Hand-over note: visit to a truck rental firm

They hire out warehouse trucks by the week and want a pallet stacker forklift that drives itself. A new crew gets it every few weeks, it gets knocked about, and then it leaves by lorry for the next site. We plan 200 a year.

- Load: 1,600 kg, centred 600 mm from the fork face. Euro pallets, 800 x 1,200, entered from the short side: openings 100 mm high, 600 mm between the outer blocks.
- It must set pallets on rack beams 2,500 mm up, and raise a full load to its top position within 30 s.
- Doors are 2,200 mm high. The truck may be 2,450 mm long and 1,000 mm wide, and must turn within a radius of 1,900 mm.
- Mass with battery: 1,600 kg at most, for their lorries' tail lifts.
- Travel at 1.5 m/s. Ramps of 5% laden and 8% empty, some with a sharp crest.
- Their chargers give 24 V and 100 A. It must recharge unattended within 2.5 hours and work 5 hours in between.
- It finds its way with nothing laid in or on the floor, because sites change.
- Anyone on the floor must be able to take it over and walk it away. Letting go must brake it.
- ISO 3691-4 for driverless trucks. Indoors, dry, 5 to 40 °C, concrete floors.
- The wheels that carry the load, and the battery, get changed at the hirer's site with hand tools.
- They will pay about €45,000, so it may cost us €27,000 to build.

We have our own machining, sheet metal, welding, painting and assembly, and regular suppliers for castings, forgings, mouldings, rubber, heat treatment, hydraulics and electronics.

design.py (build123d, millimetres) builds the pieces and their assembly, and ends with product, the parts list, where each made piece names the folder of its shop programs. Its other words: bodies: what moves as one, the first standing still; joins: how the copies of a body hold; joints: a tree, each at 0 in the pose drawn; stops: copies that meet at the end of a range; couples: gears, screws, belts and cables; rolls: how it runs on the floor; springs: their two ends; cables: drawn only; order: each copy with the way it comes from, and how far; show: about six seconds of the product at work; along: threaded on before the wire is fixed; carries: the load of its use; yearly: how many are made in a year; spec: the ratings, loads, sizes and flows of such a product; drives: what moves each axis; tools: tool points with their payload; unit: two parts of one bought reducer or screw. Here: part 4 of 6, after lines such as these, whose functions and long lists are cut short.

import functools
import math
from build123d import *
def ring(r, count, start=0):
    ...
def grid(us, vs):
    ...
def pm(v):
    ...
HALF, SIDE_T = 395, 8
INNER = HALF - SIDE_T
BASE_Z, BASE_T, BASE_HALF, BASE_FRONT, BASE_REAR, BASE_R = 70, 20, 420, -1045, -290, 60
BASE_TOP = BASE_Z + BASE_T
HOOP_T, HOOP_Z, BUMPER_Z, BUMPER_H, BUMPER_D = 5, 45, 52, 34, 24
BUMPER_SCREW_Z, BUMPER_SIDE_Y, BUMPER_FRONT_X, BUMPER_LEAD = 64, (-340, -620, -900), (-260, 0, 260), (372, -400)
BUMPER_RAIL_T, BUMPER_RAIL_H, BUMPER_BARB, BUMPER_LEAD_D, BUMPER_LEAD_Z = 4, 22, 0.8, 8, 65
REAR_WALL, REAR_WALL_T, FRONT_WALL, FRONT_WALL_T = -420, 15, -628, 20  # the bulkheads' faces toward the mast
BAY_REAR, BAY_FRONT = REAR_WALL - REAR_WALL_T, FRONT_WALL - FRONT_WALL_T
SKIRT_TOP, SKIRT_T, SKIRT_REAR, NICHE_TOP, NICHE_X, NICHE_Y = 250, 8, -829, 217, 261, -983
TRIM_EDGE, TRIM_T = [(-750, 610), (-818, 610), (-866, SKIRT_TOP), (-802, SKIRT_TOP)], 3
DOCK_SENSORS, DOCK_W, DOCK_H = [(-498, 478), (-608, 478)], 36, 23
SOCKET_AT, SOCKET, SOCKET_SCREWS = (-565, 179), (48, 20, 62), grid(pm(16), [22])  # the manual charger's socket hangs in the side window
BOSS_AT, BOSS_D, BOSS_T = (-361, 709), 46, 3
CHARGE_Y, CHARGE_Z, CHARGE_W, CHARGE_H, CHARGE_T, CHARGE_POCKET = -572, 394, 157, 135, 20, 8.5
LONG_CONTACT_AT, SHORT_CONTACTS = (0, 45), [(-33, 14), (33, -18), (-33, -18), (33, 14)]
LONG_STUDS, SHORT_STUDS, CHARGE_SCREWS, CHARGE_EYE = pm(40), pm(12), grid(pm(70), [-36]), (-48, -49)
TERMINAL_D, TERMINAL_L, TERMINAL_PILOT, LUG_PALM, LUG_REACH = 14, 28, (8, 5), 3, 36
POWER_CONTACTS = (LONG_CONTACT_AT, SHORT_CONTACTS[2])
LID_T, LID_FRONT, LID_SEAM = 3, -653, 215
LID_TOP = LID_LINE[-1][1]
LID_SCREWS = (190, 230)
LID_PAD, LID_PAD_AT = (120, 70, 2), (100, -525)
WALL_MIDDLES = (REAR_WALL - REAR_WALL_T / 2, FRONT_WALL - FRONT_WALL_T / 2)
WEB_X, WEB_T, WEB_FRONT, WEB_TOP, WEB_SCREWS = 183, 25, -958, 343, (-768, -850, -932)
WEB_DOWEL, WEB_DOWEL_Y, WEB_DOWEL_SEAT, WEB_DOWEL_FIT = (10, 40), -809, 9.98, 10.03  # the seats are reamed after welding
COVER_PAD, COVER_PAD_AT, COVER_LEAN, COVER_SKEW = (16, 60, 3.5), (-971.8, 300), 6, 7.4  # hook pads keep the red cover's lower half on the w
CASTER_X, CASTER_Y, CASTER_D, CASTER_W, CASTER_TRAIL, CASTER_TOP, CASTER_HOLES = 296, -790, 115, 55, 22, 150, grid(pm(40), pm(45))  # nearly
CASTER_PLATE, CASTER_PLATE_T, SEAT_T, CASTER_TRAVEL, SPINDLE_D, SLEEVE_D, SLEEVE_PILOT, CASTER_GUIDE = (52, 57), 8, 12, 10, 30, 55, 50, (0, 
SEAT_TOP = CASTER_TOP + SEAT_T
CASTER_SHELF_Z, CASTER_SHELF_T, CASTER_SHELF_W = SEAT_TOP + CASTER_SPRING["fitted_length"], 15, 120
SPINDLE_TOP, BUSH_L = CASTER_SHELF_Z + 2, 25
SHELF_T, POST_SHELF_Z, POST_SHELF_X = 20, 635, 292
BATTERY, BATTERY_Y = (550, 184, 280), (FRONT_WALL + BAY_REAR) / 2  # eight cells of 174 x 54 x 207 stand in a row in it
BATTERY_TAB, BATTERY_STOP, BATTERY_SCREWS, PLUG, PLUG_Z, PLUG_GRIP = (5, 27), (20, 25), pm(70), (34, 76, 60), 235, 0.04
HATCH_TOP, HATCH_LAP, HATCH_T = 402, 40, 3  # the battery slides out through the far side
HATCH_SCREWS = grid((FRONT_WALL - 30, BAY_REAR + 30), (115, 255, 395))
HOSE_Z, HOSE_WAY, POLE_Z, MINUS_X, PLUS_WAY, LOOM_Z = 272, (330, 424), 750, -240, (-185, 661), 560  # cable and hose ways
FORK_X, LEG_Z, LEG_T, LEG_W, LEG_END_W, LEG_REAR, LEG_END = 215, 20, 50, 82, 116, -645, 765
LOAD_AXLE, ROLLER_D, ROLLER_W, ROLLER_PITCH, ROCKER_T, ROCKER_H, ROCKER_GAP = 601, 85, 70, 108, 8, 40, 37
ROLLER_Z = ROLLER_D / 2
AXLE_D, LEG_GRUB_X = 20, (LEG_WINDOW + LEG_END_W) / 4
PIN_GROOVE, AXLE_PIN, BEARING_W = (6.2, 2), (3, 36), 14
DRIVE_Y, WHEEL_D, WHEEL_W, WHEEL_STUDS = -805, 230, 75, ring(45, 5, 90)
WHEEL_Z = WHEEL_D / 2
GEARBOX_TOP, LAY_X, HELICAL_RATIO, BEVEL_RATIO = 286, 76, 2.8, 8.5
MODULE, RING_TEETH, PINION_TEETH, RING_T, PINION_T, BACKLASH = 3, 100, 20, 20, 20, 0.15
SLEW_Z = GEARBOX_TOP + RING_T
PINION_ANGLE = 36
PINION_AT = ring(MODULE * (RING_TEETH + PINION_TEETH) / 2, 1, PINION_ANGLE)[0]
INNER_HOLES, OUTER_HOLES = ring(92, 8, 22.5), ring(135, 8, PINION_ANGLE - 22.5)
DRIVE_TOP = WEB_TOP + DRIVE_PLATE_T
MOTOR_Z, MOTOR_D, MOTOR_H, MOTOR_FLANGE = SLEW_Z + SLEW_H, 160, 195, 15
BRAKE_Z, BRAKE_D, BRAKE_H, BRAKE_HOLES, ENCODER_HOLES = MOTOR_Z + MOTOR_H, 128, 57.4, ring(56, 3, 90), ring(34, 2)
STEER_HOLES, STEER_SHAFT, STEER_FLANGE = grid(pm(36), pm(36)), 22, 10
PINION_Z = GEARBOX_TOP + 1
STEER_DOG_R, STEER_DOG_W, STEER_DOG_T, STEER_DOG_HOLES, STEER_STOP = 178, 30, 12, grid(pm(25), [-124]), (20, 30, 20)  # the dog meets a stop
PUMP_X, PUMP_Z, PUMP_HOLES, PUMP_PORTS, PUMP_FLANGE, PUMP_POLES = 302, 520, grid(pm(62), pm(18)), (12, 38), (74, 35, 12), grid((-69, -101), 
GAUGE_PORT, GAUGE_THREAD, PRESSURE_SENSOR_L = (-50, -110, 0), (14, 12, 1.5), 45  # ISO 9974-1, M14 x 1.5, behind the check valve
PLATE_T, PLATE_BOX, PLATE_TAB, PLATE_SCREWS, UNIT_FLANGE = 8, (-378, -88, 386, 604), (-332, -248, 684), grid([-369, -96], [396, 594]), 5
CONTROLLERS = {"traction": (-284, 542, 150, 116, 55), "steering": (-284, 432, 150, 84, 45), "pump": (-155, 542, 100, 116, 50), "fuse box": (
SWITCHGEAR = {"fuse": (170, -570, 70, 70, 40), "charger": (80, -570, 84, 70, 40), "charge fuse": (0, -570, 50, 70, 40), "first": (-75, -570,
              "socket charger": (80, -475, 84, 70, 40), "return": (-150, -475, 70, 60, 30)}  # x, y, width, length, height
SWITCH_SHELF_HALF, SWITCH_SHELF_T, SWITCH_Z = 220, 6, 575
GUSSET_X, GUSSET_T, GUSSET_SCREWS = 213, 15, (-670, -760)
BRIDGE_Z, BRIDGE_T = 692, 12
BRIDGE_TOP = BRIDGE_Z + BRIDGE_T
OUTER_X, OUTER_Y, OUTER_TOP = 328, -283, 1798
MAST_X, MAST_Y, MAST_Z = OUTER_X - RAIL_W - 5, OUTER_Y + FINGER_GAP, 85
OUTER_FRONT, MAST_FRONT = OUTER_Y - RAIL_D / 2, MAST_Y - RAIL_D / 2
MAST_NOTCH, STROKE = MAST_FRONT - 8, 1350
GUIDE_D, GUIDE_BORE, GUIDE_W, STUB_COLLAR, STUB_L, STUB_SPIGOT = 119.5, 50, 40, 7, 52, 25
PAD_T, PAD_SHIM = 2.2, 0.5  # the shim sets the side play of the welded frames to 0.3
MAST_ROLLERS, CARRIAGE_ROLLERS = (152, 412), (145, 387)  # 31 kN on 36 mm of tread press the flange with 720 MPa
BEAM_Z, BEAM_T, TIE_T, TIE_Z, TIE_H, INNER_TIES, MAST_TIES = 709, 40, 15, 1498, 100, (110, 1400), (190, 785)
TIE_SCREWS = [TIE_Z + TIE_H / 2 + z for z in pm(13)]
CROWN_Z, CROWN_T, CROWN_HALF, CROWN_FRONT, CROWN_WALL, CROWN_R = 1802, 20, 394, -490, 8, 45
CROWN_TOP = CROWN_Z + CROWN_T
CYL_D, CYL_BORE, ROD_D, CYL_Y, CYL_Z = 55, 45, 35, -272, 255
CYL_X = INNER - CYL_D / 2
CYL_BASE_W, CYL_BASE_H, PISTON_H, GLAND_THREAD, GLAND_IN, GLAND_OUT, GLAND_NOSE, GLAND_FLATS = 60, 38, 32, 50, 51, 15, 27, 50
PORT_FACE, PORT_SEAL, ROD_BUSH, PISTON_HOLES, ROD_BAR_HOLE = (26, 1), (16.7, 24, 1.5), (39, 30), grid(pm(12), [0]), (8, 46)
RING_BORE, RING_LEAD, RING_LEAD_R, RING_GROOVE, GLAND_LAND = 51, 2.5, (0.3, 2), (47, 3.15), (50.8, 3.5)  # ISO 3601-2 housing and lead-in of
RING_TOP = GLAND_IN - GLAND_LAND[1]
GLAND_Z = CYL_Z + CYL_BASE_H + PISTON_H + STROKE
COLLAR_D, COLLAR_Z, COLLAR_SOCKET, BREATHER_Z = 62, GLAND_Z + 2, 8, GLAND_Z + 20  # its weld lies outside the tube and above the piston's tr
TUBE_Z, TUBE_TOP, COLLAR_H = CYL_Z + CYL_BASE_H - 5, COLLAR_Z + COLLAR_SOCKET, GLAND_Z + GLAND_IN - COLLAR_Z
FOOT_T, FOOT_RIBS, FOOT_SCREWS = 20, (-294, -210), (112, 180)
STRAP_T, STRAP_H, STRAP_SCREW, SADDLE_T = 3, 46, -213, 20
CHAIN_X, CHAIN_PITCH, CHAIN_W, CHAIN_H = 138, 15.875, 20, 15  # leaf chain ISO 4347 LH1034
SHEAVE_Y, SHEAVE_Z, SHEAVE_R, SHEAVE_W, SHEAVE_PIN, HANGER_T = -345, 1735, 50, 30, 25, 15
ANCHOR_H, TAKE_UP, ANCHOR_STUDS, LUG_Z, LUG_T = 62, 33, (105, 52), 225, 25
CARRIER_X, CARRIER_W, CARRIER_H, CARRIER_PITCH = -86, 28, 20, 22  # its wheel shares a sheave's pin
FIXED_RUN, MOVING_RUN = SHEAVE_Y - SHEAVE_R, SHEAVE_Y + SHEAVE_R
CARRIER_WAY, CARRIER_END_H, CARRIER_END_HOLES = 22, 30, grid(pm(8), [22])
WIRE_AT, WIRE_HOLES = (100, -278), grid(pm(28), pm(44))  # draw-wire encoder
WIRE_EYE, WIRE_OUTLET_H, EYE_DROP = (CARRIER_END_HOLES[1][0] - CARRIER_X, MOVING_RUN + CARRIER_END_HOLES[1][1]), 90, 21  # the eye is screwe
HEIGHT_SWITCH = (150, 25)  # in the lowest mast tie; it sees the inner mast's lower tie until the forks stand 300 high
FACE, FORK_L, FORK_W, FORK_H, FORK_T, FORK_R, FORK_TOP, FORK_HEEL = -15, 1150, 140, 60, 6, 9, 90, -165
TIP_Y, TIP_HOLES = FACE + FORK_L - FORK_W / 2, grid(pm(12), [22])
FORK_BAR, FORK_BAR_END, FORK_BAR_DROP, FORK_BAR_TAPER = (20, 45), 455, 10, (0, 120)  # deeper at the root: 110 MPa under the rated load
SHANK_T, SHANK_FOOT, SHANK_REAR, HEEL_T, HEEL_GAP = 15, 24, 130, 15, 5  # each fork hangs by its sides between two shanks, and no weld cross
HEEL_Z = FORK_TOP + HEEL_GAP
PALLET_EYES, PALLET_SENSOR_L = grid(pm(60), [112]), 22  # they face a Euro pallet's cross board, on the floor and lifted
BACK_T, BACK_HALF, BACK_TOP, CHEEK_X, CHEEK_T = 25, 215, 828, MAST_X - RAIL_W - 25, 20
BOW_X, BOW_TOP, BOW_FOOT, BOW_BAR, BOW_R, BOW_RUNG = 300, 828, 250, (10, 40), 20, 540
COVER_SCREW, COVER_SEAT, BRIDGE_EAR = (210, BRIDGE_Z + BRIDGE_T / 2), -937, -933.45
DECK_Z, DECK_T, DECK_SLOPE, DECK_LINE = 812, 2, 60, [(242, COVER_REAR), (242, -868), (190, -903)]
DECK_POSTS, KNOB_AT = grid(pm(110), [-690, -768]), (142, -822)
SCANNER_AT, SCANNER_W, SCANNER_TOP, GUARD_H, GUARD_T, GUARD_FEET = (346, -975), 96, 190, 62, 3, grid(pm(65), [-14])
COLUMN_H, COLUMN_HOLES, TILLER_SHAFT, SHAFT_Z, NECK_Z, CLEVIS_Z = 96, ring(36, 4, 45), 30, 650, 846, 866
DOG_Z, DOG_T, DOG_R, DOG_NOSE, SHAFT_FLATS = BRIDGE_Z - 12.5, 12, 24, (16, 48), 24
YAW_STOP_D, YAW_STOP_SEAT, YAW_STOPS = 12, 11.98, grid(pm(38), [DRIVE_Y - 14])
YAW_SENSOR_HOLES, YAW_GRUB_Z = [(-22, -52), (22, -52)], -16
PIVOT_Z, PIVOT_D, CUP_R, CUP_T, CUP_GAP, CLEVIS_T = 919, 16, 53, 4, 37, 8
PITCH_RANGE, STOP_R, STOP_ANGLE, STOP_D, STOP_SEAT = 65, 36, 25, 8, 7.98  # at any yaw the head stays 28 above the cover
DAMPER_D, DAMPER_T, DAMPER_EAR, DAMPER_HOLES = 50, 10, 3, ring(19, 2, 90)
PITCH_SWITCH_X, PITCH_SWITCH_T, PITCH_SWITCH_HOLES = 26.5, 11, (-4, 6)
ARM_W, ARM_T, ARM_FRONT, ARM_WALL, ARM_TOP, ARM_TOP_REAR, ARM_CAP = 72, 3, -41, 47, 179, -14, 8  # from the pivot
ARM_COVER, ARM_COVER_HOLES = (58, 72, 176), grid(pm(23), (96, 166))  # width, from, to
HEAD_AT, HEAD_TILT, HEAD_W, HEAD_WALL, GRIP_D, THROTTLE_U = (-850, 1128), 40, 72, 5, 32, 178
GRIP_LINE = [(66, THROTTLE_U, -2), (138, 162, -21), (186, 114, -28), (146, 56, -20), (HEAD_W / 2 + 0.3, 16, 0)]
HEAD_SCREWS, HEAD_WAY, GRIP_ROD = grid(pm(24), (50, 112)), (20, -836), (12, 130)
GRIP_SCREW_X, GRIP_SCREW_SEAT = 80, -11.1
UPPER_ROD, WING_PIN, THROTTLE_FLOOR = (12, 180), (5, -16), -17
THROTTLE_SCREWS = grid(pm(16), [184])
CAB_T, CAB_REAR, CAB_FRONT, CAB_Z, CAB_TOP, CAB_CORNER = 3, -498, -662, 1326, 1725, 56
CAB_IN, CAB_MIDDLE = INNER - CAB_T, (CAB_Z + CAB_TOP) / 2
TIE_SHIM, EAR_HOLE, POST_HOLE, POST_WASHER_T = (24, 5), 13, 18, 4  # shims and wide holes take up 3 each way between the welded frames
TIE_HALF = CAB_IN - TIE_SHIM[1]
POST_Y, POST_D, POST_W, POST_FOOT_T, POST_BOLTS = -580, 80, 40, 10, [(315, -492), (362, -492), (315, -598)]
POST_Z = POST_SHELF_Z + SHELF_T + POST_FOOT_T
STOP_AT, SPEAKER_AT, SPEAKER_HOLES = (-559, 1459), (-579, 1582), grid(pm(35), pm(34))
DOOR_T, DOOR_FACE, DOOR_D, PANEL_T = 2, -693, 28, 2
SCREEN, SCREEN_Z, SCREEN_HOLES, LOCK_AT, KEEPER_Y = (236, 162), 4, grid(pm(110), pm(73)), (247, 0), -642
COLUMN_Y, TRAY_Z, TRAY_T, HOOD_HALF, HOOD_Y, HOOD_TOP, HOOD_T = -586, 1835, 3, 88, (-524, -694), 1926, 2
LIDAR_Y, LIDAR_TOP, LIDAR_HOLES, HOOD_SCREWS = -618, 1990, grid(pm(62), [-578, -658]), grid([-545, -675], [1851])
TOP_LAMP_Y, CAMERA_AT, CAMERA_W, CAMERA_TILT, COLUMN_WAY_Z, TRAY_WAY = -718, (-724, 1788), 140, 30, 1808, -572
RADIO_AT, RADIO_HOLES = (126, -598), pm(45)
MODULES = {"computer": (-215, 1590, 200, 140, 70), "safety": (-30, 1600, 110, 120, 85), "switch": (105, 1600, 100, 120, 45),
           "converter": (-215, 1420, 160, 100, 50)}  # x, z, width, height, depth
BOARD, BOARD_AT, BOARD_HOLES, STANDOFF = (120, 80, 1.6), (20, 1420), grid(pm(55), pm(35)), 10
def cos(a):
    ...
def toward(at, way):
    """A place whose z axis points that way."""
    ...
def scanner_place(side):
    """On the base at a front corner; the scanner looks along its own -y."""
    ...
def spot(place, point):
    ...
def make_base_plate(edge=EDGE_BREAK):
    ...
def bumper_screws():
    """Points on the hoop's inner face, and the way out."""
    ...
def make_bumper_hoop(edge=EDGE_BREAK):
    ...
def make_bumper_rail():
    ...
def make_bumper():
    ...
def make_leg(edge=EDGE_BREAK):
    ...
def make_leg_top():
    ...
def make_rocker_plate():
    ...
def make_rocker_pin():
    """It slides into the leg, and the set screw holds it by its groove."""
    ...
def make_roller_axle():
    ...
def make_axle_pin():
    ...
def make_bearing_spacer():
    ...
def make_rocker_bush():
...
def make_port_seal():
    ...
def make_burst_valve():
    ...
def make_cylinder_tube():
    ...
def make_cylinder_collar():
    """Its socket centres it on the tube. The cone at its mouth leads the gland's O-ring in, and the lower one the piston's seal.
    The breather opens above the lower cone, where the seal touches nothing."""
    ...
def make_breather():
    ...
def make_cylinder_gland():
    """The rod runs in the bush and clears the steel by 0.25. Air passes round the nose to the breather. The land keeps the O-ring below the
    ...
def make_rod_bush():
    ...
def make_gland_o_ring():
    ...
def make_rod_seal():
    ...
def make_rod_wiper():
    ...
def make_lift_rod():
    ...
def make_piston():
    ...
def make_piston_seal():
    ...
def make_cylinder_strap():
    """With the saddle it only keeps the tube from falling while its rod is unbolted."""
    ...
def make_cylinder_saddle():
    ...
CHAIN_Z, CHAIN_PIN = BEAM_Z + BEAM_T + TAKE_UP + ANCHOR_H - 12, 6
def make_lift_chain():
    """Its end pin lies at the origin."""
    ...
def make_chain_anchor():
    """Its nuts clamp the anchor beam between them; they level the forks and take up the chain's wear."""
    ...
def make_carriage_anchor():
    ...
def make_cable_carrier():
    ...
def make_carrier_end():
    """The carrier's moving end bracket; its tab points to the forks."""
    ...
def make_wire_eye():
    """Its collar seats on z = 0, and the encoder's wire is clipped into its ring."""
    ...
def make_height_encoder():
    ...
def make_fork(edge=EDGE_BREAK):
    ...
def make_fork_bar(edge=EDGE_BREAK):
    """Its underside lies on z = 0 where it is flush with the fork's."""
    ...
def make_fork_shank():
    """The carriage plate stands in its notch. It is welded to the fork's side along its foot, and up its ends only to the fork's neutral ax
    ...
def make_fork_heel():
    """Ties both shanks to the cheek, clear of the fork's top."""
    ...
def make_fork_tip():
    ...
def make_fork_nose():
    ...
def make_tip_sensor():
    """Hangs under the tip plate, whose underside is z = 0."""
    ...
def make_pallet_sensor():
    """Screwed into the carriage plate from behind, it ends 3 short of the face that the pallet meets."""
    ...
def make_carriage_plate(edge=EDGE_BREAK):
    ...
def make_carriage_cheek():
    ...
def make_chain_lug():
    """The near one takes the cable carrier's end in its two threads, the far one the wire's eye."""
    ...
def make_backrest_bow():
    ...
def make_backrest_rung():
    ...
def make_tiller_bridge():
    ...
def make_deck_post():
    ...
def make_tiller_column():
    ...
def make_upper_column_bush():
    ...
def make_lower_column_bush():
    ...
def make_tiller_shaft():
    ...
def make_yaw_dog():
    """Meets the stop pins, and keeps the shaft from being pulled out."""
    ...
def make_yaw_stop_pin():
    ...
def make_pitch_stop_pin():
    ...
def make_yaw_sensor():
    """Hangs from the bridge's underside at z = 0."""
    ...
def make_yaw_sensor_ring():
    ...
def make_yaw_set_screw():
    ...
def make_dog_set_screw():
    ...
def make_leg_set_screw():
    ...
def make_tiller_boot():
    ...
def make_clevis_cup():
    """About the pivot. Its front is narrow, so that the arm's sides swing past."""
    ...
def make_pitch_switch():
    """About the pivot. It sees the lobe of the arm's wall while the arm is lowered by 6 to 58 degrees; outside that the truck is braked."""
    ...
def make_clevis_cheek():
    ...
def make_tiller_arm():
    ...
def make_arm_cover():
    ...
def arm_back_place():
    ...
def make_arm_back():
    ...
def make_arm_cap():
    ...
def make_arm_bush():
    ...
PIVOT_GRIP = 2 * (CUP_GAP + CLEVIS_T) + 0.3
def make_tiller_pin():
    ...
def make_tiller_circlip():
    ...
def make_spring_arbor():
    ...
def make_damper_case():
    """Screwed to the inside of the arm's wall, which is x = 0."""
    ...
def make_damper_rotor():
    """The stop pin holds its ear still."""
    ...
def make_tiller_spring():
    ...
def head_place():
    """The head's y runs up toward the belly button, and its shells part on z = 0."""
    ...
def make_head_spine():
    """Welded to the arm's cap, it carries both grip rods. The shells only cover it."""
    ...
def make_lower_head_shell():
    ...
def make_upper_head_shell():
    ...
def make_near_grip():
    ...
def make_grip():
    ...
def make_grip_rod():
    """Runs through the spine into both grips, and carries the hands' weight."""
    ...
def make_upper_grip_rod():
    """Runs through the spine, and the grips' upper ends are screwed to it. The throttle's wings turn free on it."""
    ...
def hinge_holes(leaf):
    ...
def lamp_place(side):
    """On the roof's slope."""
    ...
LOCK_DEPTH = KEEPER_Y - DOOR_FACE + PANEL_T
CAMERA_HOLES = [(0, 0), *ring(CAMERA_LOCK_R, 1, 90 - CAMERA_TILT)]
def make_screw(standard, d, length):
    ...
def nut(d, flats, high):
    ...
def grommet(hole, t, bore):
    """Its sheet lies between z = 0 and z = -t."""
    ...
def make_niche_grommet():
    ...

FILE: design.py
def make_bumper_grommet():
    return grommet(BUMPER_LEAD_D, HOOP_T + BUMPER_RAIL_T, 5)


def make_lamp_grommet():
    return grommet(8, CAB_T, 5)


def make_arm_grommet():
    return grommet(12, ARM_CAP, 8)


def make_cup_grommet():
    return grommet(12, CUP_T, 9)


def make_column_grommet():
    return grommet(24, 3, 21)


def make_anchor_nut():
    return nut(16, 24, 14.8)


def make_anchor_lock_nut():
    return nut(16, 24, 8)


def make_antenna_nut():
    return nut(10, 16, 5)


# ---------------------------------------------------------------- places; of each pair, the first copy is on the charging side
X, Y, Z = (1, 0, 0), (0, 1, 0), (0, 0, 1)
NX, NY, NZ = (-1, 0, 0), (0, -1, 0), (0, 0, -1)
SIDES = pm(1)
DRIVE = Pos(0, DRIVE_Y, 0)
AXLE = Pos(0, DRIVE_Y, WHEEL_Z) * Rot(0, 90, 0)
STEER_AT = (PINION_AT[0], DRIVE_Y + PINION_AT[1])
PIVOT = Pos(0, DRIVE_Y, PIVOT_Z)
DAMPER = PIVOT * Pos(ARM_W / 2 - ARM_T, 0, 0)
CHARGER = Location(Plane((-HALF, CHARGE_Y, CHARGE_Z), x_dir=NY, z_dir=NX))
CONTACTS = [CHARGER * Pos(-x, y, CHARGE_T - CHARGE_POCKET) for x, y in SHORT_CONTACTS]
TERMINALS = [CHARGER * Pos(-x, y, CHARGE_T - CHARGE_POCKET) * Rot(0, 180, 0) for x, y in POWER_CONTACTS]
LUGS = [p * Pos(0, 0, TERMINAL_L) * Rot(0, 0, turn) for p, turn in zip(TERMINALS, (-90, 0))]
SERVICE = Location(Plane((-INNER, *SOCKET_AT), x_dir=NY, z_dir=NX))
PLUG_AT = (BATTERY[0] / 2 + PLUG[0] / 2 + 3, BATTERY_Y, PLUG_Z)
STOP_BAR = (BATTERY[0] / 2 - BATTERY_TAB[0], BATTERY_Y, BASE_TOP + BATTERY[2] + BATTERY_TAB[1] - BATTERY_STOP[1] / 2)
ON_SHELF = {name: Pos(x, y, SWITCH_Z) * Rot(-90, 0, 0) for name, (x, y, *_) in SWITCHGEAR.items()}
DOOR = Location(Plane((0, DOOR_FACE, CAB_MIDDLE), x_dir=X, z_dir=NY))
LOCK = DOOR * Pos(*LOCK_AT, PANEL_T)
CIRCUIT = Location(Plane((BOARD_AT[0], CAB_REAR - CAB_T, BOARD_AT[1]), x_dir=X, z_dir=NY))
LIDAR = Pos(0, LIDAR_Y, TRAY_Z + TRAY_T)
LAMPS = [lamp_place(-1), lamp_place(1), Pos(0, TOP_LAMP_Y, TRAY_Z + TRAY_T)]
CAMERA = Pos(0, *CAMERA_AT) * Rot(CAMERA_TILT, 0, 0)
ROLLERS = [(s * FORK_X, LOAD_AXLE + y, ROLLER_Z) for s in SIDES for y in pm(ROLLER_PITCH / 2)]
STUBS = ([toward((s * MAST_X, OUTER_Y, z), (s, 0, 0)) for s in SIDES for z in MAST_ROLLERS]
         + [toward((s * (CHEEK_X + CHEEK_T), MAST_Y, z), (s, 0, 0)) for s in SIDES for z in CARRIAGE_ROLLERS])
SHEAVES = [toward((s * CHAIN_X, SHEAVE_Y, SHEAVE_Z), (s, 0, 0)) for s in SIDES]
SHEAVE_OUT = SHEAVE_W / 2 + 0.5 + HANGER_T
HEAD_Z = PIVOT_Z + ARM_TOP + ARM_CAP
STOPS = [toward((s * INNER, *STOP_AT), (s, 0, 0)) for s in SIDES]
PLATE_FACE = BAY_FRONT - PLATE_T
PORT_MOUTH = CYL_Y - CYL_BASE_W / 2 + PORT_FACE[1]
PRESSURE = Pos(PUMP_X, BAY_FRONT, PUMP_Z) * toward(GAUGE_PORT, NX)
CARRIER_END = Pos(CARRIER_X, MOVING_RUN, LUG_Z + LUG_T)

PALLET_SENSORS = [toward((x, FACE - BACK_T, z), NY) for x, z in PALLET_EYES]


def flipped(z, t):
    """A flat piece on both sides: turned over on the charging side."""
    return [Pos(0, 0, z + t) * Rot(0, 180, 0), Pos(0, 0, z)]


def turned_round(x, y, z):
    return [Pos(-x, y, z) * Rot(0, 0, 180), Pos(x, y, z)]


def pair(x, y=0, z=0):
    return [Pos(s * x, y, z) for s in SIDES]


def on_side(x, y, z, side):
    return Location(Plane((x, y, z), x_dir=(0, side, 0), z_dir=(side, 0, 0)))


def niche_place(side):
    a, b = niche_line()
    return Pos(side * (a.X + b.X) / 2, (a.Y + b.Y) / 2, BASE_TOP) * Rot(0, 0, side * math.degrees(math.atan2(b.Y - a.Y, b.X - a.X))) * Pos(0, 3, 0)


def pad_place(side, ahead, skew):
    return Pos(side * (WEB_X + WEB_T / 2), COVER_PAD_AT[0] - ahead, COVER_PAD_AT[1]) * Rot(-COVER_LEAN, 0, side * skew)


def copies(part, places):
    return [place * part for place in places]


def down(points, z, place=Pos()):
    """Screws driven downward, their heads on z."""
    return [place * Pos(x, y, z) for x, y in points]


def facing(points, way):
    return [toward(p, way) for p in points]


def outward(x, points):
    return [toward((s * x, y, z), (s, 0, 0)) for s in SIDES for y, z in points]


FLIP = Rot(180, 0, 0)
SCREWS = {  # class 8.8 or better; those in steel and aluminium go in with medium threadlocker, as do set screws, pistons and glands
    "Caster screw": ("ISO4762", 10, 20, [p * FLIP for c in turned_round(CASTER_X, CASTER_Y, 0) for p in down(CASTER_HOLES, CASTER_TOP - CASTER_PLATE_T, c)]),
    "Spindle screw": ("ISO4762", 10, 20, pair(CASTER_X, CASTER_Y, SPINDLE_TOP + 4)),
    "Steering dog screw": ("ISO4762", 8, 30, [p * FLIP for p in down(STEER_DOG_HOLES, GEARBOX_TOP - STEER_DOG_T, DRIVE)]),
    "Wheel screw": ("ISO4762", 12, 30, [AXLE * Pos(x, y, 8) * FLIP for x, y in WHEEL_STUDS]),
    "Motor screw": ("ISO4762", 10, 90, down(INNER_HOLES, MOTOR_Z + MOTOR_FLANGE, DRIVE)),
    "Slewing screw": ("ISO4762", 10, 50, down(OUTER_HOLES, DRIVE_TOP, DRIVE)),
    "Brake screw": ("ISO4762", 6, 70, down(BRAKE_HOLES, BRAKE_Z + BRAKE_H, DRIVE)),
    "Encoder screw": ("ISO4762", 4, 10, down(ENCODER_HOLES, BRAKE_Z + BRAKE_H + 3, DRIVE)),
    "Gearmotor screw": ("ISO4762", 8, 25, down(STEER_HOLES, DRIVE_TOP + STEER_FLANGE, Pos(*STEER_AT))),
    "Pinion screw": ("ISO4762", 8, 20, [Pos(*STEER_AT, PINION_Z - 3) * FLIP]),
    "Drive plate screw": ("ISO4762", 12, 45, down(grid(pm(WEB_X + WEB_T / 2), WEB_SCREWS), DRIVE_TOP)),
    "Power unit screw": ("ISO4762", 10, 30, facing([(PUMP_X + x, BAY_FRONT - PUMP_FLANGE[2], PUMP_Z + z) for x, z in PUMP_HOLES], NY)),
    "Controller plate screw": ("ISO4762", 6, 20, facing([(x, PLATE_FACE, z) for x, z in PLATE_SCREWS], NY)),
    "Controller screw": ("ISO4762", 5, 12, facing([(x, PLATE_FACE - UNIT_FLANGE, z) for box in CONTROLLERS.values() for x, z in module_holes(*box)], NY)),
    "Switchgear screw": ("ISO4762", 5, 12, down([p for box in SWITCHGEAR.values() for p in module_holes(*box)], SWITCH_Z + UNIT_FLANGE)),
    "Battery screw": ("ISO4762", 10, 25, facing([(BATTERY[0] / 2, BATTERY_Y + y, STOP_BAR[2]) for y in BATTERY_SCREWS], X)),
    "Hatch screw": ("ISO7380", 6, 10, facing([(HALF + HATCH_T, y, z) for y, z in HATCH_SCREWS], X)),
    "Bumper screw": ("ISO7380", 5, 10, [toward(at, way) * Pos(0, 0, HOOP_T + BUMPER_RAIL_T) for at, way in bumper_screws()]),
    "Scanner screw": ("ISO7380", 5, 10, [scanner_place(s) * p for s in SIDES for p in outward(SCANNER_W / 2 + GUARD_T, grid((-28, 12), [42]))]),
    "Guard screw": ("ISO4762", 6, 20, [p for s in SIDES for p in down(GUARD_FEET, 5, scanner_place(s))]),
    "Contact screw": ("ISO4762", 5, 16, [CHARGER * Pos(d - x, y, 0) * FLIP for (x, y), _, studs in contact_places() for d in studs]),
    "Charging plate screw": ("ISO4762", 5, 20, down(CHARGE_SCREWS, CHARGE_T - 6, CHARGER)),
    "Terminal screw": ("ISO4762", 8, 16, [p * Pos(0, 0, LUG_PALM + 2) for p in LUGS]),
    "Dock sensor screw": ("ISO7380", 4, 8, facing([(-HALF - 1.5, y + dy, z + 24) for y, z in DOCK_SENSORS for dy in pm(12)], NX)),
    "Socket screw": ("ISO7380", 4, 16, down(SOCKET_SCREWS, SIDE_T, SERVICE)),
    "Foot cover screw": ("ISO7380", 5, 12, outward(HALF, grid(FOOT_RIBS, FOOT_SCREWS))),
    "Lid screw": ("ISO7380", 5, 12, down(grid([-LID_SCREWS[1], LID_SCREWS[1], -LID_SCREWS[0], LID_SCREWS[0]], WALL_MIDDLES), LID_TOP)),
    "Cover screw": ("ISO7380", 5, 12, facing([(x, COVER_SEAT, COVER_SCREW[1]) for x in pm(COVER_SCREW[0])], NY)),
    "Deck screw": ("ISO7380", 6, 12, down(DECK_POSTS, DECK_Z)),
    "Bridge screw": ("ISO4762", 8, 25, down(grid(pm(GUSSET_X + GUSSET_T / 2), GUSSET_SCREWS), BRIDGE_TOP)),
    "Column screw": ("ISO4762", 6, 20, down(COLUMN_HOLES, BRIDGE_TOP + 10, DRIVE)),
    "Yaw sensor screw": ("ISO4762", 4, 45, [DRIVE * Pos(x, y, BRIDGE_Z - 38) * FLIP for x, y in YAW_SENSOR_HOLES]),
    "Grip screw": ("ISO4762", 4, 16, [head_place() * Pos(x, THROTTLE_U, GRIP_SCREW_SEAT) * FLIP for x in pm(GRIP_SCREW_X)]),
    "Pitch switch screw": ("ISO7380", 3, 10, [PIVOT * toward((PITCH_SWITCH_X, CUP_R, z), Y) for z in PITCH_SWITCH_HOLES]),
    "Arm cover screw": ("ISO7380", 3, 6, facing([(x, DRIVE_Y + ARM_FRONT - 2, PIVOT_Z + z) for x, z in ARM_COVER_HOLES], NY)),
    "Damper screw": ("ISO10642", 4, 10, [DAMPER * toward((ARM_T, y, z), X) for y, z in DAMPER_HOLES]),
    "Head screw": ("TAPPING", 3.5, 16, [p * FLIP for p in down(HEAD_SCREWS, -6, head_place()) + down(THROTTLE_SCREWS, THROTTLE_FLOOR - 6, head_place())]),
    "Rod screw": ("ISO4762", 16, 45, pair(CYL_X, CYL_Y, CROWN_TOP)),
    "Strap screw": ("ISO7380", 6, 12, outward(OUTER_X + STRAP_T, [(STRAP_SCREW, TIE_Z + TIE_H / 2)])),
    "Tie screw": ("ISO7380", 6, 30, outward(INNER + TIE_SHIM[1] + STRAP_T, grid([OUTER_FRONT - TIE_T / 2], TIE_SCREWS))),
    "Cylinder screw": ("ISO4762", 8, 20, [p * FLIP for p in pair(CYL_X, CYL_Y, CYL_Z - FOOT_T - 3)]),
    "Carrier screw": ("ISO4762", 6, 12, [Pos(CARRIER_X + x, FIXED_RUN, BEAM_Z + BEAM_T + 4) for x in pm(CARRIER_W)] + down(CARRIER_END_HOLES, 4, CARRIER_END)),
    "Height encoder screw": ("ISO4762", 6, 20, down(WIRE_HOLES, BASE_TOP + 5, Pos(*WIRE_AT))),
    "Tip screw": ("ISO10642", 4, 12, [p for f in pair(FORK_X, TIP_Y) for p in down(TIP_HOLES, FORK_TOP, f)]),
    "Post screw": ("ISO4762", 10, 30, down([(s * x, y) for s in SIDES for x, y in POST_BOLTS], POST_Z + POST_WASHER_T)),
    "Module screw": ("ISO4762", 3, 8, facing([(x, CAB_REAR - CAB_T - UNIT_FLANGE, z) for box in MODULES.values() for x, z in module_holes(*box)], NY)),
    "Board screw": ("ISO4762", 3, 6, down(BOARD_HOLES, STANDOFF + BOARD[2], CIRCUIT)),
    "Speaker screw": ("ISO7380", 3, 8, facing([(-INNER, SPEAKER_AT[0] + y, SPEAKER_AT[1] + z) for y, z in SPEAKER_HOLES], NX)),
    "Hinge screw": ("ISO7380", 5, 10, facing([(-INNER - 4, y, z) for leaf in (0, 1) for y, z in hinge_holes(leaf)], NX)),
    "Cam screw": ("ISO4762", 5, 10, [LOCK * Pos(0, 0, -LOCK_DEPTH - 3) * FLIP]),
    "Lamp screw": ("ISO4762", 6, 10, [p * Pos(0, 0, -CAB_T) * FLIP for p in LAMPS[:2]]),
    "Top lamp screw": ("ISO4762", 6, 12, [LAMPS[2] * Pos(0, 0, -2 * TRAY_T) * FLIP]),
    "Lidar screw": ("ISO4762", 3, 10, down(LIDAR_HOLES, TRAY_Z + TRAY_T + 7)),
    "Screen screw": ("ISO4762", 4, 6, [DOOR * Pos(x, y + SCREEN_Z, PANEL_T) * FLIP for x, y in SCREEN_HOLES]),
    "Hood screw": ("ISO7380", 3, 6, outward(HOOD_HALF, HOOD_SCREWS)),
    "Camera screw": ("ISO4762", 5, 10, outward(CAMERA_W / 2 + TRAY_T, [spot(CAMERA, (0, y, z))[1:] for y, z in CAMERA_HOLES])),
    "Radio screw": ("ISO4762", 5, 10, [Pos(RADIO_AT[0] + x, RADIO_AT[1], CAB_TOP - CAB_T) * FLIP for x in RADIO_HOLES]),
}


def screws(name):
    *size, places = SCREWS[name]
    return copies(make_screw(*size), places)


if __name__ == "__main__":
    assembly = Compound(children=[
        Pos(0, 0, BASE_Z) * make_base_plate(),  # Base plate-1
        Pos() * make_bumper_hoop(),  # Bumper hoop-1
        Pos() * make_bumper_rail(),  # Bumper rail-1
        Pos() * make_bumper(),  # Bumper-1
        *copies(make_leg(), pair(FORK_X, 0, LEG_Z)),  # Leg
        *copies(make_leg_top(), pair(FORK_X, MAST_NOTCH, LEG_Z + LEG_T)),  # Leg top
        *copies(make_leg_set_screw(), [Pos(s * FORK_X + LEG_GRUB_X, LOAD_AXLE, ROLLER_Z + AXLE_D / 2 - PIN_GROOVE[1] + 16) for s in SIDES]),  # Leg set screw
        *copies(make_rocker_plate(), [Pos(s * FORK_X + x, LOAD_AXLE, ROLLER_Z) for s in SIDES for x in pm(ROCKER_GAP + ROCKER_T / 2)]),  # Rocker plate
        *copies(make_rocker_bush(), [toward((s * FORK_X + x - ROCKER_T / 2, LOAD_AXLE, ROLLER_Z), X) for s in SIDES for x in pm(ROCKER_GAP + ROCKER_T / 2)]),  # Rocker bush
        *copies(make_rocker_pin(), facing([(s * FORK_X - LEG_END_W / 2, LOAD_AXLE, ROLLER_Z) for s in SIDES], X)),  # Rocker pin
        *copies(make_roller_axle(), [Pos(p) * Rot(0, 90, 0) * Pos(0, 0, -ROCKER_GAP - ROCKER_T) for p in ROLLERS]),  # Roller axle
        *copies(make_axle_pin(), [Pos(p) * Pos(x, 0, -AXLE_PIN[1] / 2) for p in ROLLERS for x in pm(ROCKER_GAP + ROCKER_T / 2)]),  # Axle pin
        *copies(make_bearing_spacer(), [toward(p, X) * Pos(0, 0, BEARING_W - ROLLER_W / 2) for p in ROLLERS]),  # Bearing spacer
        *copies(make_load_roller(), facing(ROLLERS, X)),  # Load roller
        *copies(make_roller_bearing_inner(), [toward(p, way) * Pos(0, 0, ROLLER_W / 2 - BEARING_W) for p in ROLLERS for way in (NX, X)]),  # Roller bearing inner ring
        *copies(make_roller_bearing_outer(), [toward(p, way) * Pos(0, 0, ROLLER_W / 2 - BEARING_W) for p in ROLLERS for way in (NX, X)]),  # Roller bearing outer ring
        *copies(make_roller_shim(), [toward(p, way) * Pos(0, 0, ROLLER_W / 2) for p in ROLLERS for way in (NX, X)]),  # Roller shim
        Pos(SIDE_T / 2 - HALF, 0, 0) * make_charging_side_plate(),  # Charging side plate-1
        Pos(HALF - SIDE_T / 2, 0, 0) * make_side_plate(),  # Side plate-1
        Pos(HALF, 0, 0) * make_battery_hatch(),  # Battery hatch-1
        *copies(make_beam_boss(), outward(HALF, [BOSS_AT])),  # Beam boss
        *copies(make_window_plate(), pair(INNER - TRIM_T / 2)),  # Window plate
        *copies(make_side_trim(), pair(INNER - TRIM_T / 2)),  # Side trim
        Pos(0, REAR_WALL, 0) * make_rear_bulkhead(),  # Rear bulkhead-1
        Pos(0, FRONT_WALL, 0) * make_front_bulkhead(),  # Front bulkhead-1
        *copies(make_drive_web(), pair(WEB_X + WEB_T / 2)),  # Drive web
        *copies(make_web_dowel(), pair(WEB_X + WEB_T / 2, WEB_DOWEL_Y, WEB_TOP - WEB_DOWEL[1] / 2)),  # Web dowel
        *copies(make_steering_stop(), pair(WEB_X - STEER_STOP[0] / 2, DRIVE_Y + 30 + STEER_STOP[1] / 2, GEARBOX_TOP - STEER_STOP[2] / 2)),  # Steering stop
        Pos(PUMP_X, BAY_FRONT, PUMP_Z - PUMP_FLANGE[1]) * make_pump_ledge(),  # Pump ledge-1
        *copies(make_cover_pad(), [pad_place(s, *half) for half in ((0, 0), (2.7, COVER_SKEW)) for s in SIDES]),  # Cover pad
        Pos() * make_skirt(),  # Skirt-1
        *copies(make_niche_wall(), [niche_place(s) for s in SIDES]),  # Niche wall
        *copies(make_niche_roof(), flipped(NICHE_TOP, 4)),  # Niche roof
        *copies(make_caster_shelf(), turned_round(CASTER_X, CASTER_Y, CASTER_SHELF_Z)),  # Caster shelf
        *copies(make_caster_sleeve(), pair(CASTER_X, CASTER_Y, CASTER_SHELF_Z)),  # Caster sleeve
        *copies(make_lower_column_bush(), [Pos(s * CASTER_X, CASTER_Y, z) for s in SIDES for z in (SEAT_TOP + CASTER_TRAVEL + 1, SPINDLE_TOP - 1 - BUSH_L)]),  # Caster bush
        *copies(make_caster_spring(), pair(CASTER_X, CASTER_Y, SEAT_TOP)),  # Caster spring
        *copies(make_caster_seat(), turned_round(CASTER_X, CASTER_Y, CASTER_TOP)),  # Caster seat
        *copies(make_caster_spindle(), pair(CASTER_X, CASTER_Y, SEAT_TOP)),  # Caster spindle
        *copies(make_pitch_stop_pin(), [p * Pos(*CASTER_GUIDE) for p in turned_round(CASTER_X, CASTER_Y, CASTER_TOP)]),  # Caster guide pin
        *copies(make_caster_washer(), pair(CASTER_X, CASTER_Y, SPINDLE_TOP)),  # Caster washer
        *copies(make_caster_plate(), pair(CASTER_X, CASTER_Y)),  # Caster plate
        *copies(make_caster_fork(), pair(CASTER_X, CASTER_Y)),  # Caster fork
        *copies(make_caster_wheel(), facing([(s * CASTER_X, CASTER_Y + CASTER_TRAIL, CASTER_D / 2) for s in SIDES], X)),  # Caster wheel
        *copies(make_post_shelf(), flipped(POST_SHELF_Z, SHELF_T)),  # Post shelf
        *copies(make_bridge_gusset(), pair(GUSSET_X + GUSSET_T / 2)),  # Bridge gusset
        Pos() * make_near_lid_shoulder(),  # Near lid shoulder-1
        Pos() * make_lid_shoulder(),  # Lid shoulder-1
        Pos(0, 0, LID_TOP - LID_T) * make_battery_lid(),  # Battery lid-1
        Pos(*LID_PAD_AT, LID_TOP) * make_lid_pad(),  # Lid pad-1
        Pos(0, BATTERY_Y, BASE_TOP) * make_battery(),  # Battery-1
        Pos(PLUG_AT) * make_battery_plug(),  # Battery plug-1
        Pos(STOP_BAR) * make_battery_stop(),  # Battery stop-1
        Pos(0, 0, SWITCH_Z - SWITCH_SHELF_T) * make_switch_shelf(),  # Switch shelf-1
        CHARGER * make_charging_plate(),  # Charging plate-1
        CHARGER * Pos(-LONG_CONTACT_AT[0], LONG_CONTACT_AT[1], CHARGE_T - CHARGE_POCKET) * make_long_contact(),  # Long contact-1
        *copies(make_short_contact(), CONTACTS[:2]),  # Short contact
        CONTACTS[2] * make_return_contact(),  # Return contact-1
        *copies(make_contact_terminal(), TERMINALS),  # Contact terminal
        *copies(make_cable_lug(), LUGS),  # Cable lug
        *copies(make_terminal_washer(), [p * Pos(0, 0, LUG_PALM) for p in LUGS]),  # Terminal washer
        CONTACTS[3] * make_pilot_contact(),  # Pilot contact-1
        CHARGER * Pos(-CHARGE_EYE[0], CHARGE_EYE[1], CHARGE_T) * make_docking_eye(),  # Docking eye-1
        *copies(make_dock_sensor(), [on_side(-HALF, y, z, -1) for y, z in DOCK_SENSORS]),  # Dock sensor
        SERVICE * make_service_socket(),  # Service socket-1
        *copies(make_scanner_guard(), [scanner_place(s) for s in SIDES]),  # Scanner guard
        *copies(make_scanner_foot(), [scanner_place(s) * Rot(0, 0, a) * Pos(GUARD_FEET[1][0] - 2, cos(a) * GUARD_FEET[1][1]) for s in SIDES for a in (180, 0)]),  # Scanner foot
        *copies(make_scanner(), [scanner_place(s) for s in SIDES]),  # Scanner
        *copies(make_scanner_cap(), [scanner_place(s) * Pos(0, 0, SCANNER_TOP - BASE_TOP) for s in SIDES]),  # Scanner cap
        *copies(make_scanner_display(), [scanner_place(s) for s in SIDES]),  # Scanner display
        Pos() * make_red_cover(),  # Red cover-1
        Pos() * make_near_light_strip(),  # Near light strip-1
        Pos() * make_light_strip(),  # Light strip-1
        Pos() * make_near_strip_tape(),  # Near strip tape-1
        Pos() * make_strip_tape(),  # Strip tape-1
        Pos() * make_near_strip_led(),  # Near strip LED-1
        Pos() * make_strip_led(),  # Strip LED-1
        *copies(make_niche_grommet(), [niche_place(s) * toward((-s * 35, 3, 30), Y) for s in SIDES]),  # Niche grommet
        toward((BASE_HALF + HOOP_T + BUMPER_RAIL_T, BUMPER_LEAD[1], BUMPER_LEAD_Z), X) * make_bumper_grommet(),  # Bumper grommet-1
        *copies(make_lamp_grommet(), [p * Pos(0, 18, 0) for p in LAMPS]),  # Lamp grommet
        *copies(make_column_grommet(), [toward((0, COLUMN_Y - 40, COLUMN_WAY_Z), NY), Pos(0, TRAY_WAY, TRAY_Z + TRAY_T)]),  # Column grommet
        Pos(*HEAD_WAY, HEAD_Z) * make_arm_grommet(),  # Arm grommet-1
        PIVOT * Pos(0, 0, CUP_T - CUP_R) * make_cup_grommet(),  # Cup grommet-1
        Pos(0, 0, DECK_Z) * make_deck(),  # Deck-1
        Pos(*KNOB_AT, DECK_Z) * make_disconnect_switch(),  # Disconnect switch-1
        Pos(*KNOB_AT, DECK_Z) * make_disconnect_knob(),  # Disconnect knob-1
        DRIVE * make_gearbox_case(),  # Gearbox case-1
        DRIVE * make_input_pinion(),  # Input pinion-1
        DRIVE * Pos(LAY_X, 0, 0) * make_lay_shaft(),  # Lay shaft-1
        AXLE * make_wheel_shaft(),  # Wheel shaft-1
        AXLE * make_drive_wheel(),  # Drive wheel-1
        DRIVE * Pos(0, 0, GEARBOX_TOP) * make_ring_gear(),  # Ring gear-1
        DRIVE * Pos(0, 0, GEARBOX_TOP - STEER_DOG_T) * make_steering_dog(),  # Steering dog-1
        DRIVE * Pos(0, 0, SLEW_Z) * make_slewing_inner_ring(),  # Slewing inner ring-1
        DRIVE * Pos(0, 0, SLEW_Z) * make_slewing_outer_ring(),  # Slewing outer ring-1
        DRIVE * Pos(0, 0, WEB_TOP) * make_drive_plate(),  # Drive plate-1
        DRIVE * Pos(0, 0, MOTOR_Z) * make_traction_stator(),  # Traction stator-1
        DRIVE * Pos(0, 0, MOTOR_Z) * make_traction_rotor(),  # Traction rotor-1
        DRIVE * Pos(0, 0, BRAKE_Z) * make_brake_body(),  # Brake body-1
        DRIVE * Pos(0, 0, BRAKE_Z) * make_brake_rotor(),  # Brake rotor-1
        DRIVE * Pos(0, 0, BRAKE_Z + BRAKE_H) * make_motor_encoder(),  # Motor encoder-1
        Pos(*STEER_AT, DRIVE_TOP) * make_steering_gearmotor(),  # Steering gearmotor-1
        Pos(*STEER_AT, DRIVE_TOP) * Rot(0, 0, PINION_ANGLE + 180 / PINION_TEETH) * make_steering_shaft(),  # Steering shaft-1
        Pos(*STEER_AT, PINION_Z) * Rot(0, 0, PINION_ANGLE + 180 / PINION_TEETH) * make_steering_pinion(),  # Steering pinion-1
        Pos(*STEER_AT, PINION_Z - 3) * make_pinion_washer(),  # Pinion washer-1
        Pos(PUMP_X, BAY_FRONT, PUMP_Z) * make_power_unit(),  # Power unit-1
        PRESSURE * make_pressure_sensor(),  # Pressure sensor-1
        Pos(0, BAY_FRONT, 0) * make_controller_plate(),  # Controller plate-1
        Pos(CONTROLLERS["traction"][0], PLATE_FACE, CONTROLLERS["traction"][1]) * make_traction_controller(),  # Traction controller-1
        Pos(CONTROLLERS["steering"][0], PLATE_FACE, CONTROLLERS["steering"][1]) * make_steering_controller(),  # Steering controller-1
        Pos(CONTROLLERS["pump"][0], PLATE_FACE, CONTROLLERS["pump"][1]) * make_pump_controller(),  # Pump controller-1
        *copies(make_main_contactor(), [ON_SHELF["first"], ON_SHELF["second"]]),  # Main contactor
        *copies(make_charge_contactor(), [ON_SHELF["charger"], ON_SHELF["socket charger"]]),  # Charge contactor
        ON_SHELF["charge fuse"] * make_charge_fuse(),  # Charge fuse-1
        ON_SHELF["return"] * make_return_bar(),  # Return bar-1
        ON_SHELF["fuse"] * make_main_fuse(),  # Main fuse-1
        Pos(CONTROLLERS["fuse box"][0], PLATE_FACE, CONTROLLERS["fuse box"][1]) * make_fuse_box(),  # Fuse box-1
        *copies(make_outer_rail(), turned_round(OUTER_X, OUTER_Y, BASE_TOP)),  # Outer rail
        turned_round(MAST_X, MAST_Y, MAST_Z)[0] * make_near_inner_rail(),  # Near inner rail-1
        Pos(MAST_X, MAST_Y, MAST_Z) * make_inner_rail(),  # Inner rail-1
        Pos(0, 0, BEAM_Z) * make_anchor_beam(),  # Anchor beam-1
        Pos(0, OUTER_FRONT, TIE_Z) * make_upper_tie(),  # Upper tie-1
        *copies(make_tie_shim(), [on_side(s * x, OUTER_FRONT - TIE_T / 2, TIE_Z + TIE_H / 2, s) for x in (TIE_HALF, INNER) for s in SIDES]),  # Tie shim
        *copies(make_inner_tie(), [Pos(0, MAST_FRONT + TIE_T, z) for z in INNER_TIES]),  # Inner tie
        *copies(make_mast_tie(), [Pos(0, OUTER_FRONT, z) for z in MAST_TIES]),  # Mast tie
        toward((HEIGHT_SWITCH[0], OUTER_FRONT, MAST_TIES[0] + HEIGHT_SWITCH[1]), Y) * make_height_switch(),  # Height switch-1
        *copies(make_cylinder_saddle(), [p * Pos(CYL_X, CYL_Y) for p in flipped(TIE_Z + TIE_H / 2, 0)]),  # Cylinder saddle

        *copies(make_cylinder_foot(), [p * Pos(CYL_X, CYL_Y) for p in flipped(CYL_Z - FOOT_T, FOOT_T)]),  # Cylinder foot
        *copies(make_foot_rib(), [p for y in FOOT_RIBS for p in turned_round(0, y, 0)]),  # Foot rib
        *copies(make_foot_cover(), pair(HALF - 2)),  # Foot cover
        Pos(0, 0, CROWN_Z) * make_crown_plate(),  # Crown plate-1
        Pos() * make_crown_strap(),  # Crown strap-1
        *copies(make_sheave_hanger(), [Pos(s * CHAIN_X + x, SHEAVE_Y, SHEAVE_Z) for s in SIDES for x in pm(SHEAVE_OUT - HANGER_T / 2)]),  # Sheave hanger
        *copies(make_sheave(), SHEAVES),  # Sheave
        *copies(make_sheave_bush(), SHEAVES),  # Sheave bush
        SHEAVES[0] * Pos(0, 0, -SHEAVE_OUT - CARRIER_HUB) * FLIP * make_long_sheave_pin(),  # Long sheave pin-1
        SHEAVES[1] * Pos(0, 0, -SHEAVE_OUT) * FLIP * make_sheave_pin(),  # Sheave pin-1
        toward((CARRIER_X, SHEAVE_Y, SHEAVE_Z), X) * make_carrier_wheel(),  # Carrier wheel-1
        *copies(make_sheave_circlip(), [p * Pos(0, 0, SHEAVE_GRIP - SHEAVE_OUT) for p in SHEAVES]),  # Sheave circlip
        *copies(make_roller_stub(), STUBS),  # Roller stub
        *copies(make_guide_roller_inner(), [p * Pos(0, 0, STUB_COLLAR) for p in STUBS]),  # Guide roller inner ring
        *copies(make_guide_roller(), [p * Pos(0, 0, STUB_COLLAR) for p in STUBS]),  # Guide roller
        *copies(make_roller_circlip(), [p * Pos(0, 0, STUB_COLLAR + GUIDE_W) for p in STUBS]),  # Roller circlip
        *copies(make_pad_shim(), [p * Pos(0, 0, STUB_L) for p in STUBS]),  # Pad shim
        *copies(make_side_pad(), [p * Pos(0, 0, STUB_L + PAD_SHIM) for p in STUBS]),  # Side pad
        *copies(make_cylinder_base(), pair(CYL_X, CYL_Y, CYL_Z)),  # Cylinder base
        *copies(make_pinion_washer(), pair(CYL_X, CYL_Y, CYL_Z - FOOT_T - 3)),  # Cylinder washer
        *copies(make_port_seal(), facing([(s * CYL_X, PORT_MOUTH, HOSE_Z) for s in SIDES], NY)),  # Port seal
        *copies(make_burst_valve(), facing([(s * CYL_X, PORT_MOUTH - PORT_SEAL[2], HOSE_Z) for s in SIDES], NY)),  # Burst valve
        *copies(make_cylinder_tube(), pair(CYL_X, CYL_Y, TUBE_Z)),  # Cylinder tube
        *copies(make_cylinder_collar(), pair(CYL_X, CYL_Y, COLLAR_Z)),  # Cylinder collar
        *copies(make_breather(), facing([(s * CYL_X, CYL_Y - COLLAR_D / 2, BREATHER_Z) for s in SIDES], NY)),  # Breather
        *copies(make_cylinder_gland(), pair(CYL_X, CYL_Y, GLAND_Z)),  # Cylinder gland
        *copies(make_rod_bush(), pair(CYL_X, CYL_Y, GLAND_Z + 1)),  # Rod bush
        *copies(make_gland_o_ring(), pair(CYL_X, CYL_Y, GLAND_Z + RING_TOP - RING_GROOVE[1] / 2)),  # Gland O-ring
        *copies(make_rod_seal(), pair(CYL_X, CYL_Y, GLAND_Z + GLAND_IN + GLAND_OUT - 17)),  # Rod seal
        *copies(make_rod_wiper(), pair(CYL_X, CYL_Y, GLAND_Z + GLAND_IN + GLAND_OUT - 5)),  # Rod wiper
        *copies(make_lift_rod(), pair(CYL_X, CYL_Y, CYL_Z + CYL_BASE_H + PISTON_H)),  # Lift rod
        *copies(make_piston(), pair(CYL_X, CYL_Y, CYL_Z + CYL_BASE_H)),  # Piston
        *copies(make_piston_seal(), pair(CYL_X, CYL_Y, CYL_Z + CYL_BASE_H + 4.3)),  # Piston seal
        *copies(make_cylinder_strap(), flipped(TIE_Z + TIE_H / 2, 0)),  # Cylinder strap
        *copies(make_lift_chain(), pair(CHAIN_X, FIXED_RUN, CHAIN_Z)),  # Lift chain
        *copies(make_chain_anchor(), pair(CHAIN_X, FIXED_RUN, BEAM_Z + BEAM_T + TAKE_UP)),  # Chain anchor
        *copies(make_carriage_anchor(), pair(CHAIN_X, MOVING_RUN, LUG_Z + LUG_T)),  # Carriage anchor
        *copies(make_anchor_nut(), [p * FLIP for p in pair(CHAIN_X, FIXED_RUN, BEAM_Z) + pair(CHAIN_X, MOVING_RUN, LUG_Z)]),  # Anchor nut
        *copies(make_anchor_lock_nut(), pair(CHAIN_X, FIXED_RUN, BEAM_Z + BEAM_T) + [p * FLIP for p in pair(CHAIN_X, MOVING_RUN, LUG_Z - 14.8)]),  # Anchor lock nut
        Pos(CARRIER_X, FIXED_RUN, BEAM_Z + BEAM_T) * make_cable_carrier(),  # Cable carrier-1
        CARRIER_END * make_carrier_end(),  # Carrier end-1
        Pos(*WIRE_EYE, LUG_Z) * FLIP * make_wire_eye(),  # Wire eye-1
        Pos(*WIRE_AT, BASE_TOP) * make_height_encoder(),  # Height encoder-1
        *copies(make_fork(), pair(FORK_X, 0, FORK_TOP)),  # Fork
        *copies(make_fork_bar(), [Pos(s * FORK_X + x, 0, FORK_TOP - FORK_H) for s in SIDES for x in pm(FORK_W / 2 - FORK_T - FORK_BAR[0] / 2)]),  # Fork bar
        *copies(make_fork_shank(), [Pos(s * FORK_X + x, 0, 0) for s in SIDES for x in pm(FORK_W / 2 + SHANK_T / 2)]),  # Fork shank
        *copies(make_fork_heel(), pair(FORK_X, 0, HEEL_Z)),  # Fork heel
        *copies(make_fork_tip(), pair(FORK_X, TIP_Y, FORK_TOP - FORK_T)),  # Fork tip
        *copies(make_fork_nose(), pair(FORK_X, TIP_Y, FORK_TOP - FORK_H + 4)),  # Fork nose
        *copies(make_tip_sensor(), pair(FORK_X, TIP_Y, FORK_TOP - FORK_T)),  # Tip sensor
        Pos(0, FACE, 0) * make_carriage_plate(),  # Carriage plate-1
        *copies(make_pallet_sensor(), PALLET_SENSORS),  # Pallet sensor
        *copies(make_carriage_cheek(), pair(CHEEK_X + CHEEK_T / 2)),  # Carriage cheek
        *copies(make_chain_lug(), flipped(LUG_Z, LUG_T)),  # Chain lug
        *copies(make_backrest_bow(), turned_round(0, FACE - BOW_BAR[1] / 2, 0)),  # Backrest bow
        *copies(make_backrest_rung(), turned_round(BACK_HALF, FACE - BOW_BAR[1] / 2, BOW_RUNG)),  # Backrest rung
        Pos(0, 0, BRIDGE_Z) * make_tiller_bridge(),  # Tiller bridge-1
        *copies(make_deck_post(), down(DECK_POSTS, BRIDGE_TOP)),  # Deck post
        DRIVE * Pos(0, 0, BRIDGE_TOP) * make_tiller_column(),  # Tiller column-1
        DRIVE * Pos(0, 0, BRIDGE_TOP + COLUMN_H) * make_upper_column_bush(),  # Upper column bush-1
        DRIVE * Pos(0, 0, BRIDGE_TOP + 1) * make_lower_column_bush(),  # Lower column bush-1
        DRIVE * Pos(0, 0, SHAFT_Z) * make_tiller_shaft(),  # Tiller shaft-1
        DRIVE * Pos(0, 0, DOG_Z) * make_yaw_dog(),  # Yaw dog-1
        toward((SHAFT_FLATS / 2 + 10, DRIVE_Y, DOG_Z + DOG_T / 2), X) * make_dog_set_screw(),  # Dog set screw-1
        *copies(make_yaw_stop_pin(), down(YAW_STOPS, BRIDGE_Z - BRIDGE_T)),  # Yaw stop pin
        DRIVE * Pos(0, 0, BRIDGE_Z) * make_yaw_sensor(),  # Yaw sensor-1
        DRIVE * Pos(0, 0, BRIDGE_Z) * make_yaw_sensor_ring(),  # Yaw sensor ring-1
        toward((0, DRIVE_Y - TILLER_SHAFT / 2 - 4.97, BRIDGE_Z + YAW_GRUB_Z), NY) * make_yaw_set_screw(),  # Yaw set screw-1
        DRIVE * Pos(0, 0, DECK_Z) * make_tiller_boot(),  # Tiller boot-1
        PIVOT * make_clevis_cup(),  # Clevis cup-1
        PIVOT * make_pitch_switch(),  # Pitch switch-1
        *copies(make_clevis_cheek(), pair(CUP_GAP + CLEVIS_T / 2, DRIVE_Y, PIVOT_Z)),  # Clevis cheek
        PIVOT * toward((-CUP_GAP - CLEVIS_T, *ring(STOP_R, 1, STOP_ANGLE)[0]), X) * make_pitch_stop_pin(),  # Pitch stop pin-1
        PIVOT * make_tiller_arm(),  # Tiller arm-1
        PIVOT * arm_back_place() * make_arm_back(),  # Arm back-1
        PIVOT * Pos(0, 0, ARM_TOP) * make_arm_cap(),  # Arm cap-1
        *copies(make_arm_bush(), outward(ARM_W / 2, [(DRIVE_Y, PIVOT_Z)])),  # Arm bush
        PIVOT * toward((-CUP_GAP - CLEVIS_T, 0, 0), NX) * make_tiller_pin(),  # Tiller pin-1
        PIVOT * toward((PIVOT_GRIP - CUP_GAP - CLEVIS_T, 0, 0), X) * make_tiller_circlip(),  # Tiller circlip-1
        PIVOT * toward((ARM_T + 0.5 - ARM_W / 2, 0, 0), X) * make_spring_arbor(),  # Spring arbor-1
        PIVOT * make_tiller_spring(),  # Tiller spring-1
        DAMPER * make_damper_case(),  # Damper case-1
        DAMPER * make_damper_rotor(),  # Damper rotor-1
        PIVOT * Pos(0, ARM_FRONT, 0) * make_arm_cover(),  # Arm cover-1
        head_place() * make_head_spine(),  # Head spine-1
        head_place() * make_near_grip(),  # Near grip-1
        head_place() * make_grip(),  # Grip-1
        head_place() * toward((0, *GRIP_LINE[-1][1:]), X) * make_grip_rod(),  # Grip rod-1
        head_place() * Pos(0, THROTTLE_U, 0) * Rot(0, 90, 0) * make_upper_grip_rod(),  # Upper grip rod-1
        head_place() * make_lower_head_shell(),  # Lower head shell-1
        head_place() * make_upper_head_shell(),  # Upper head shell-1
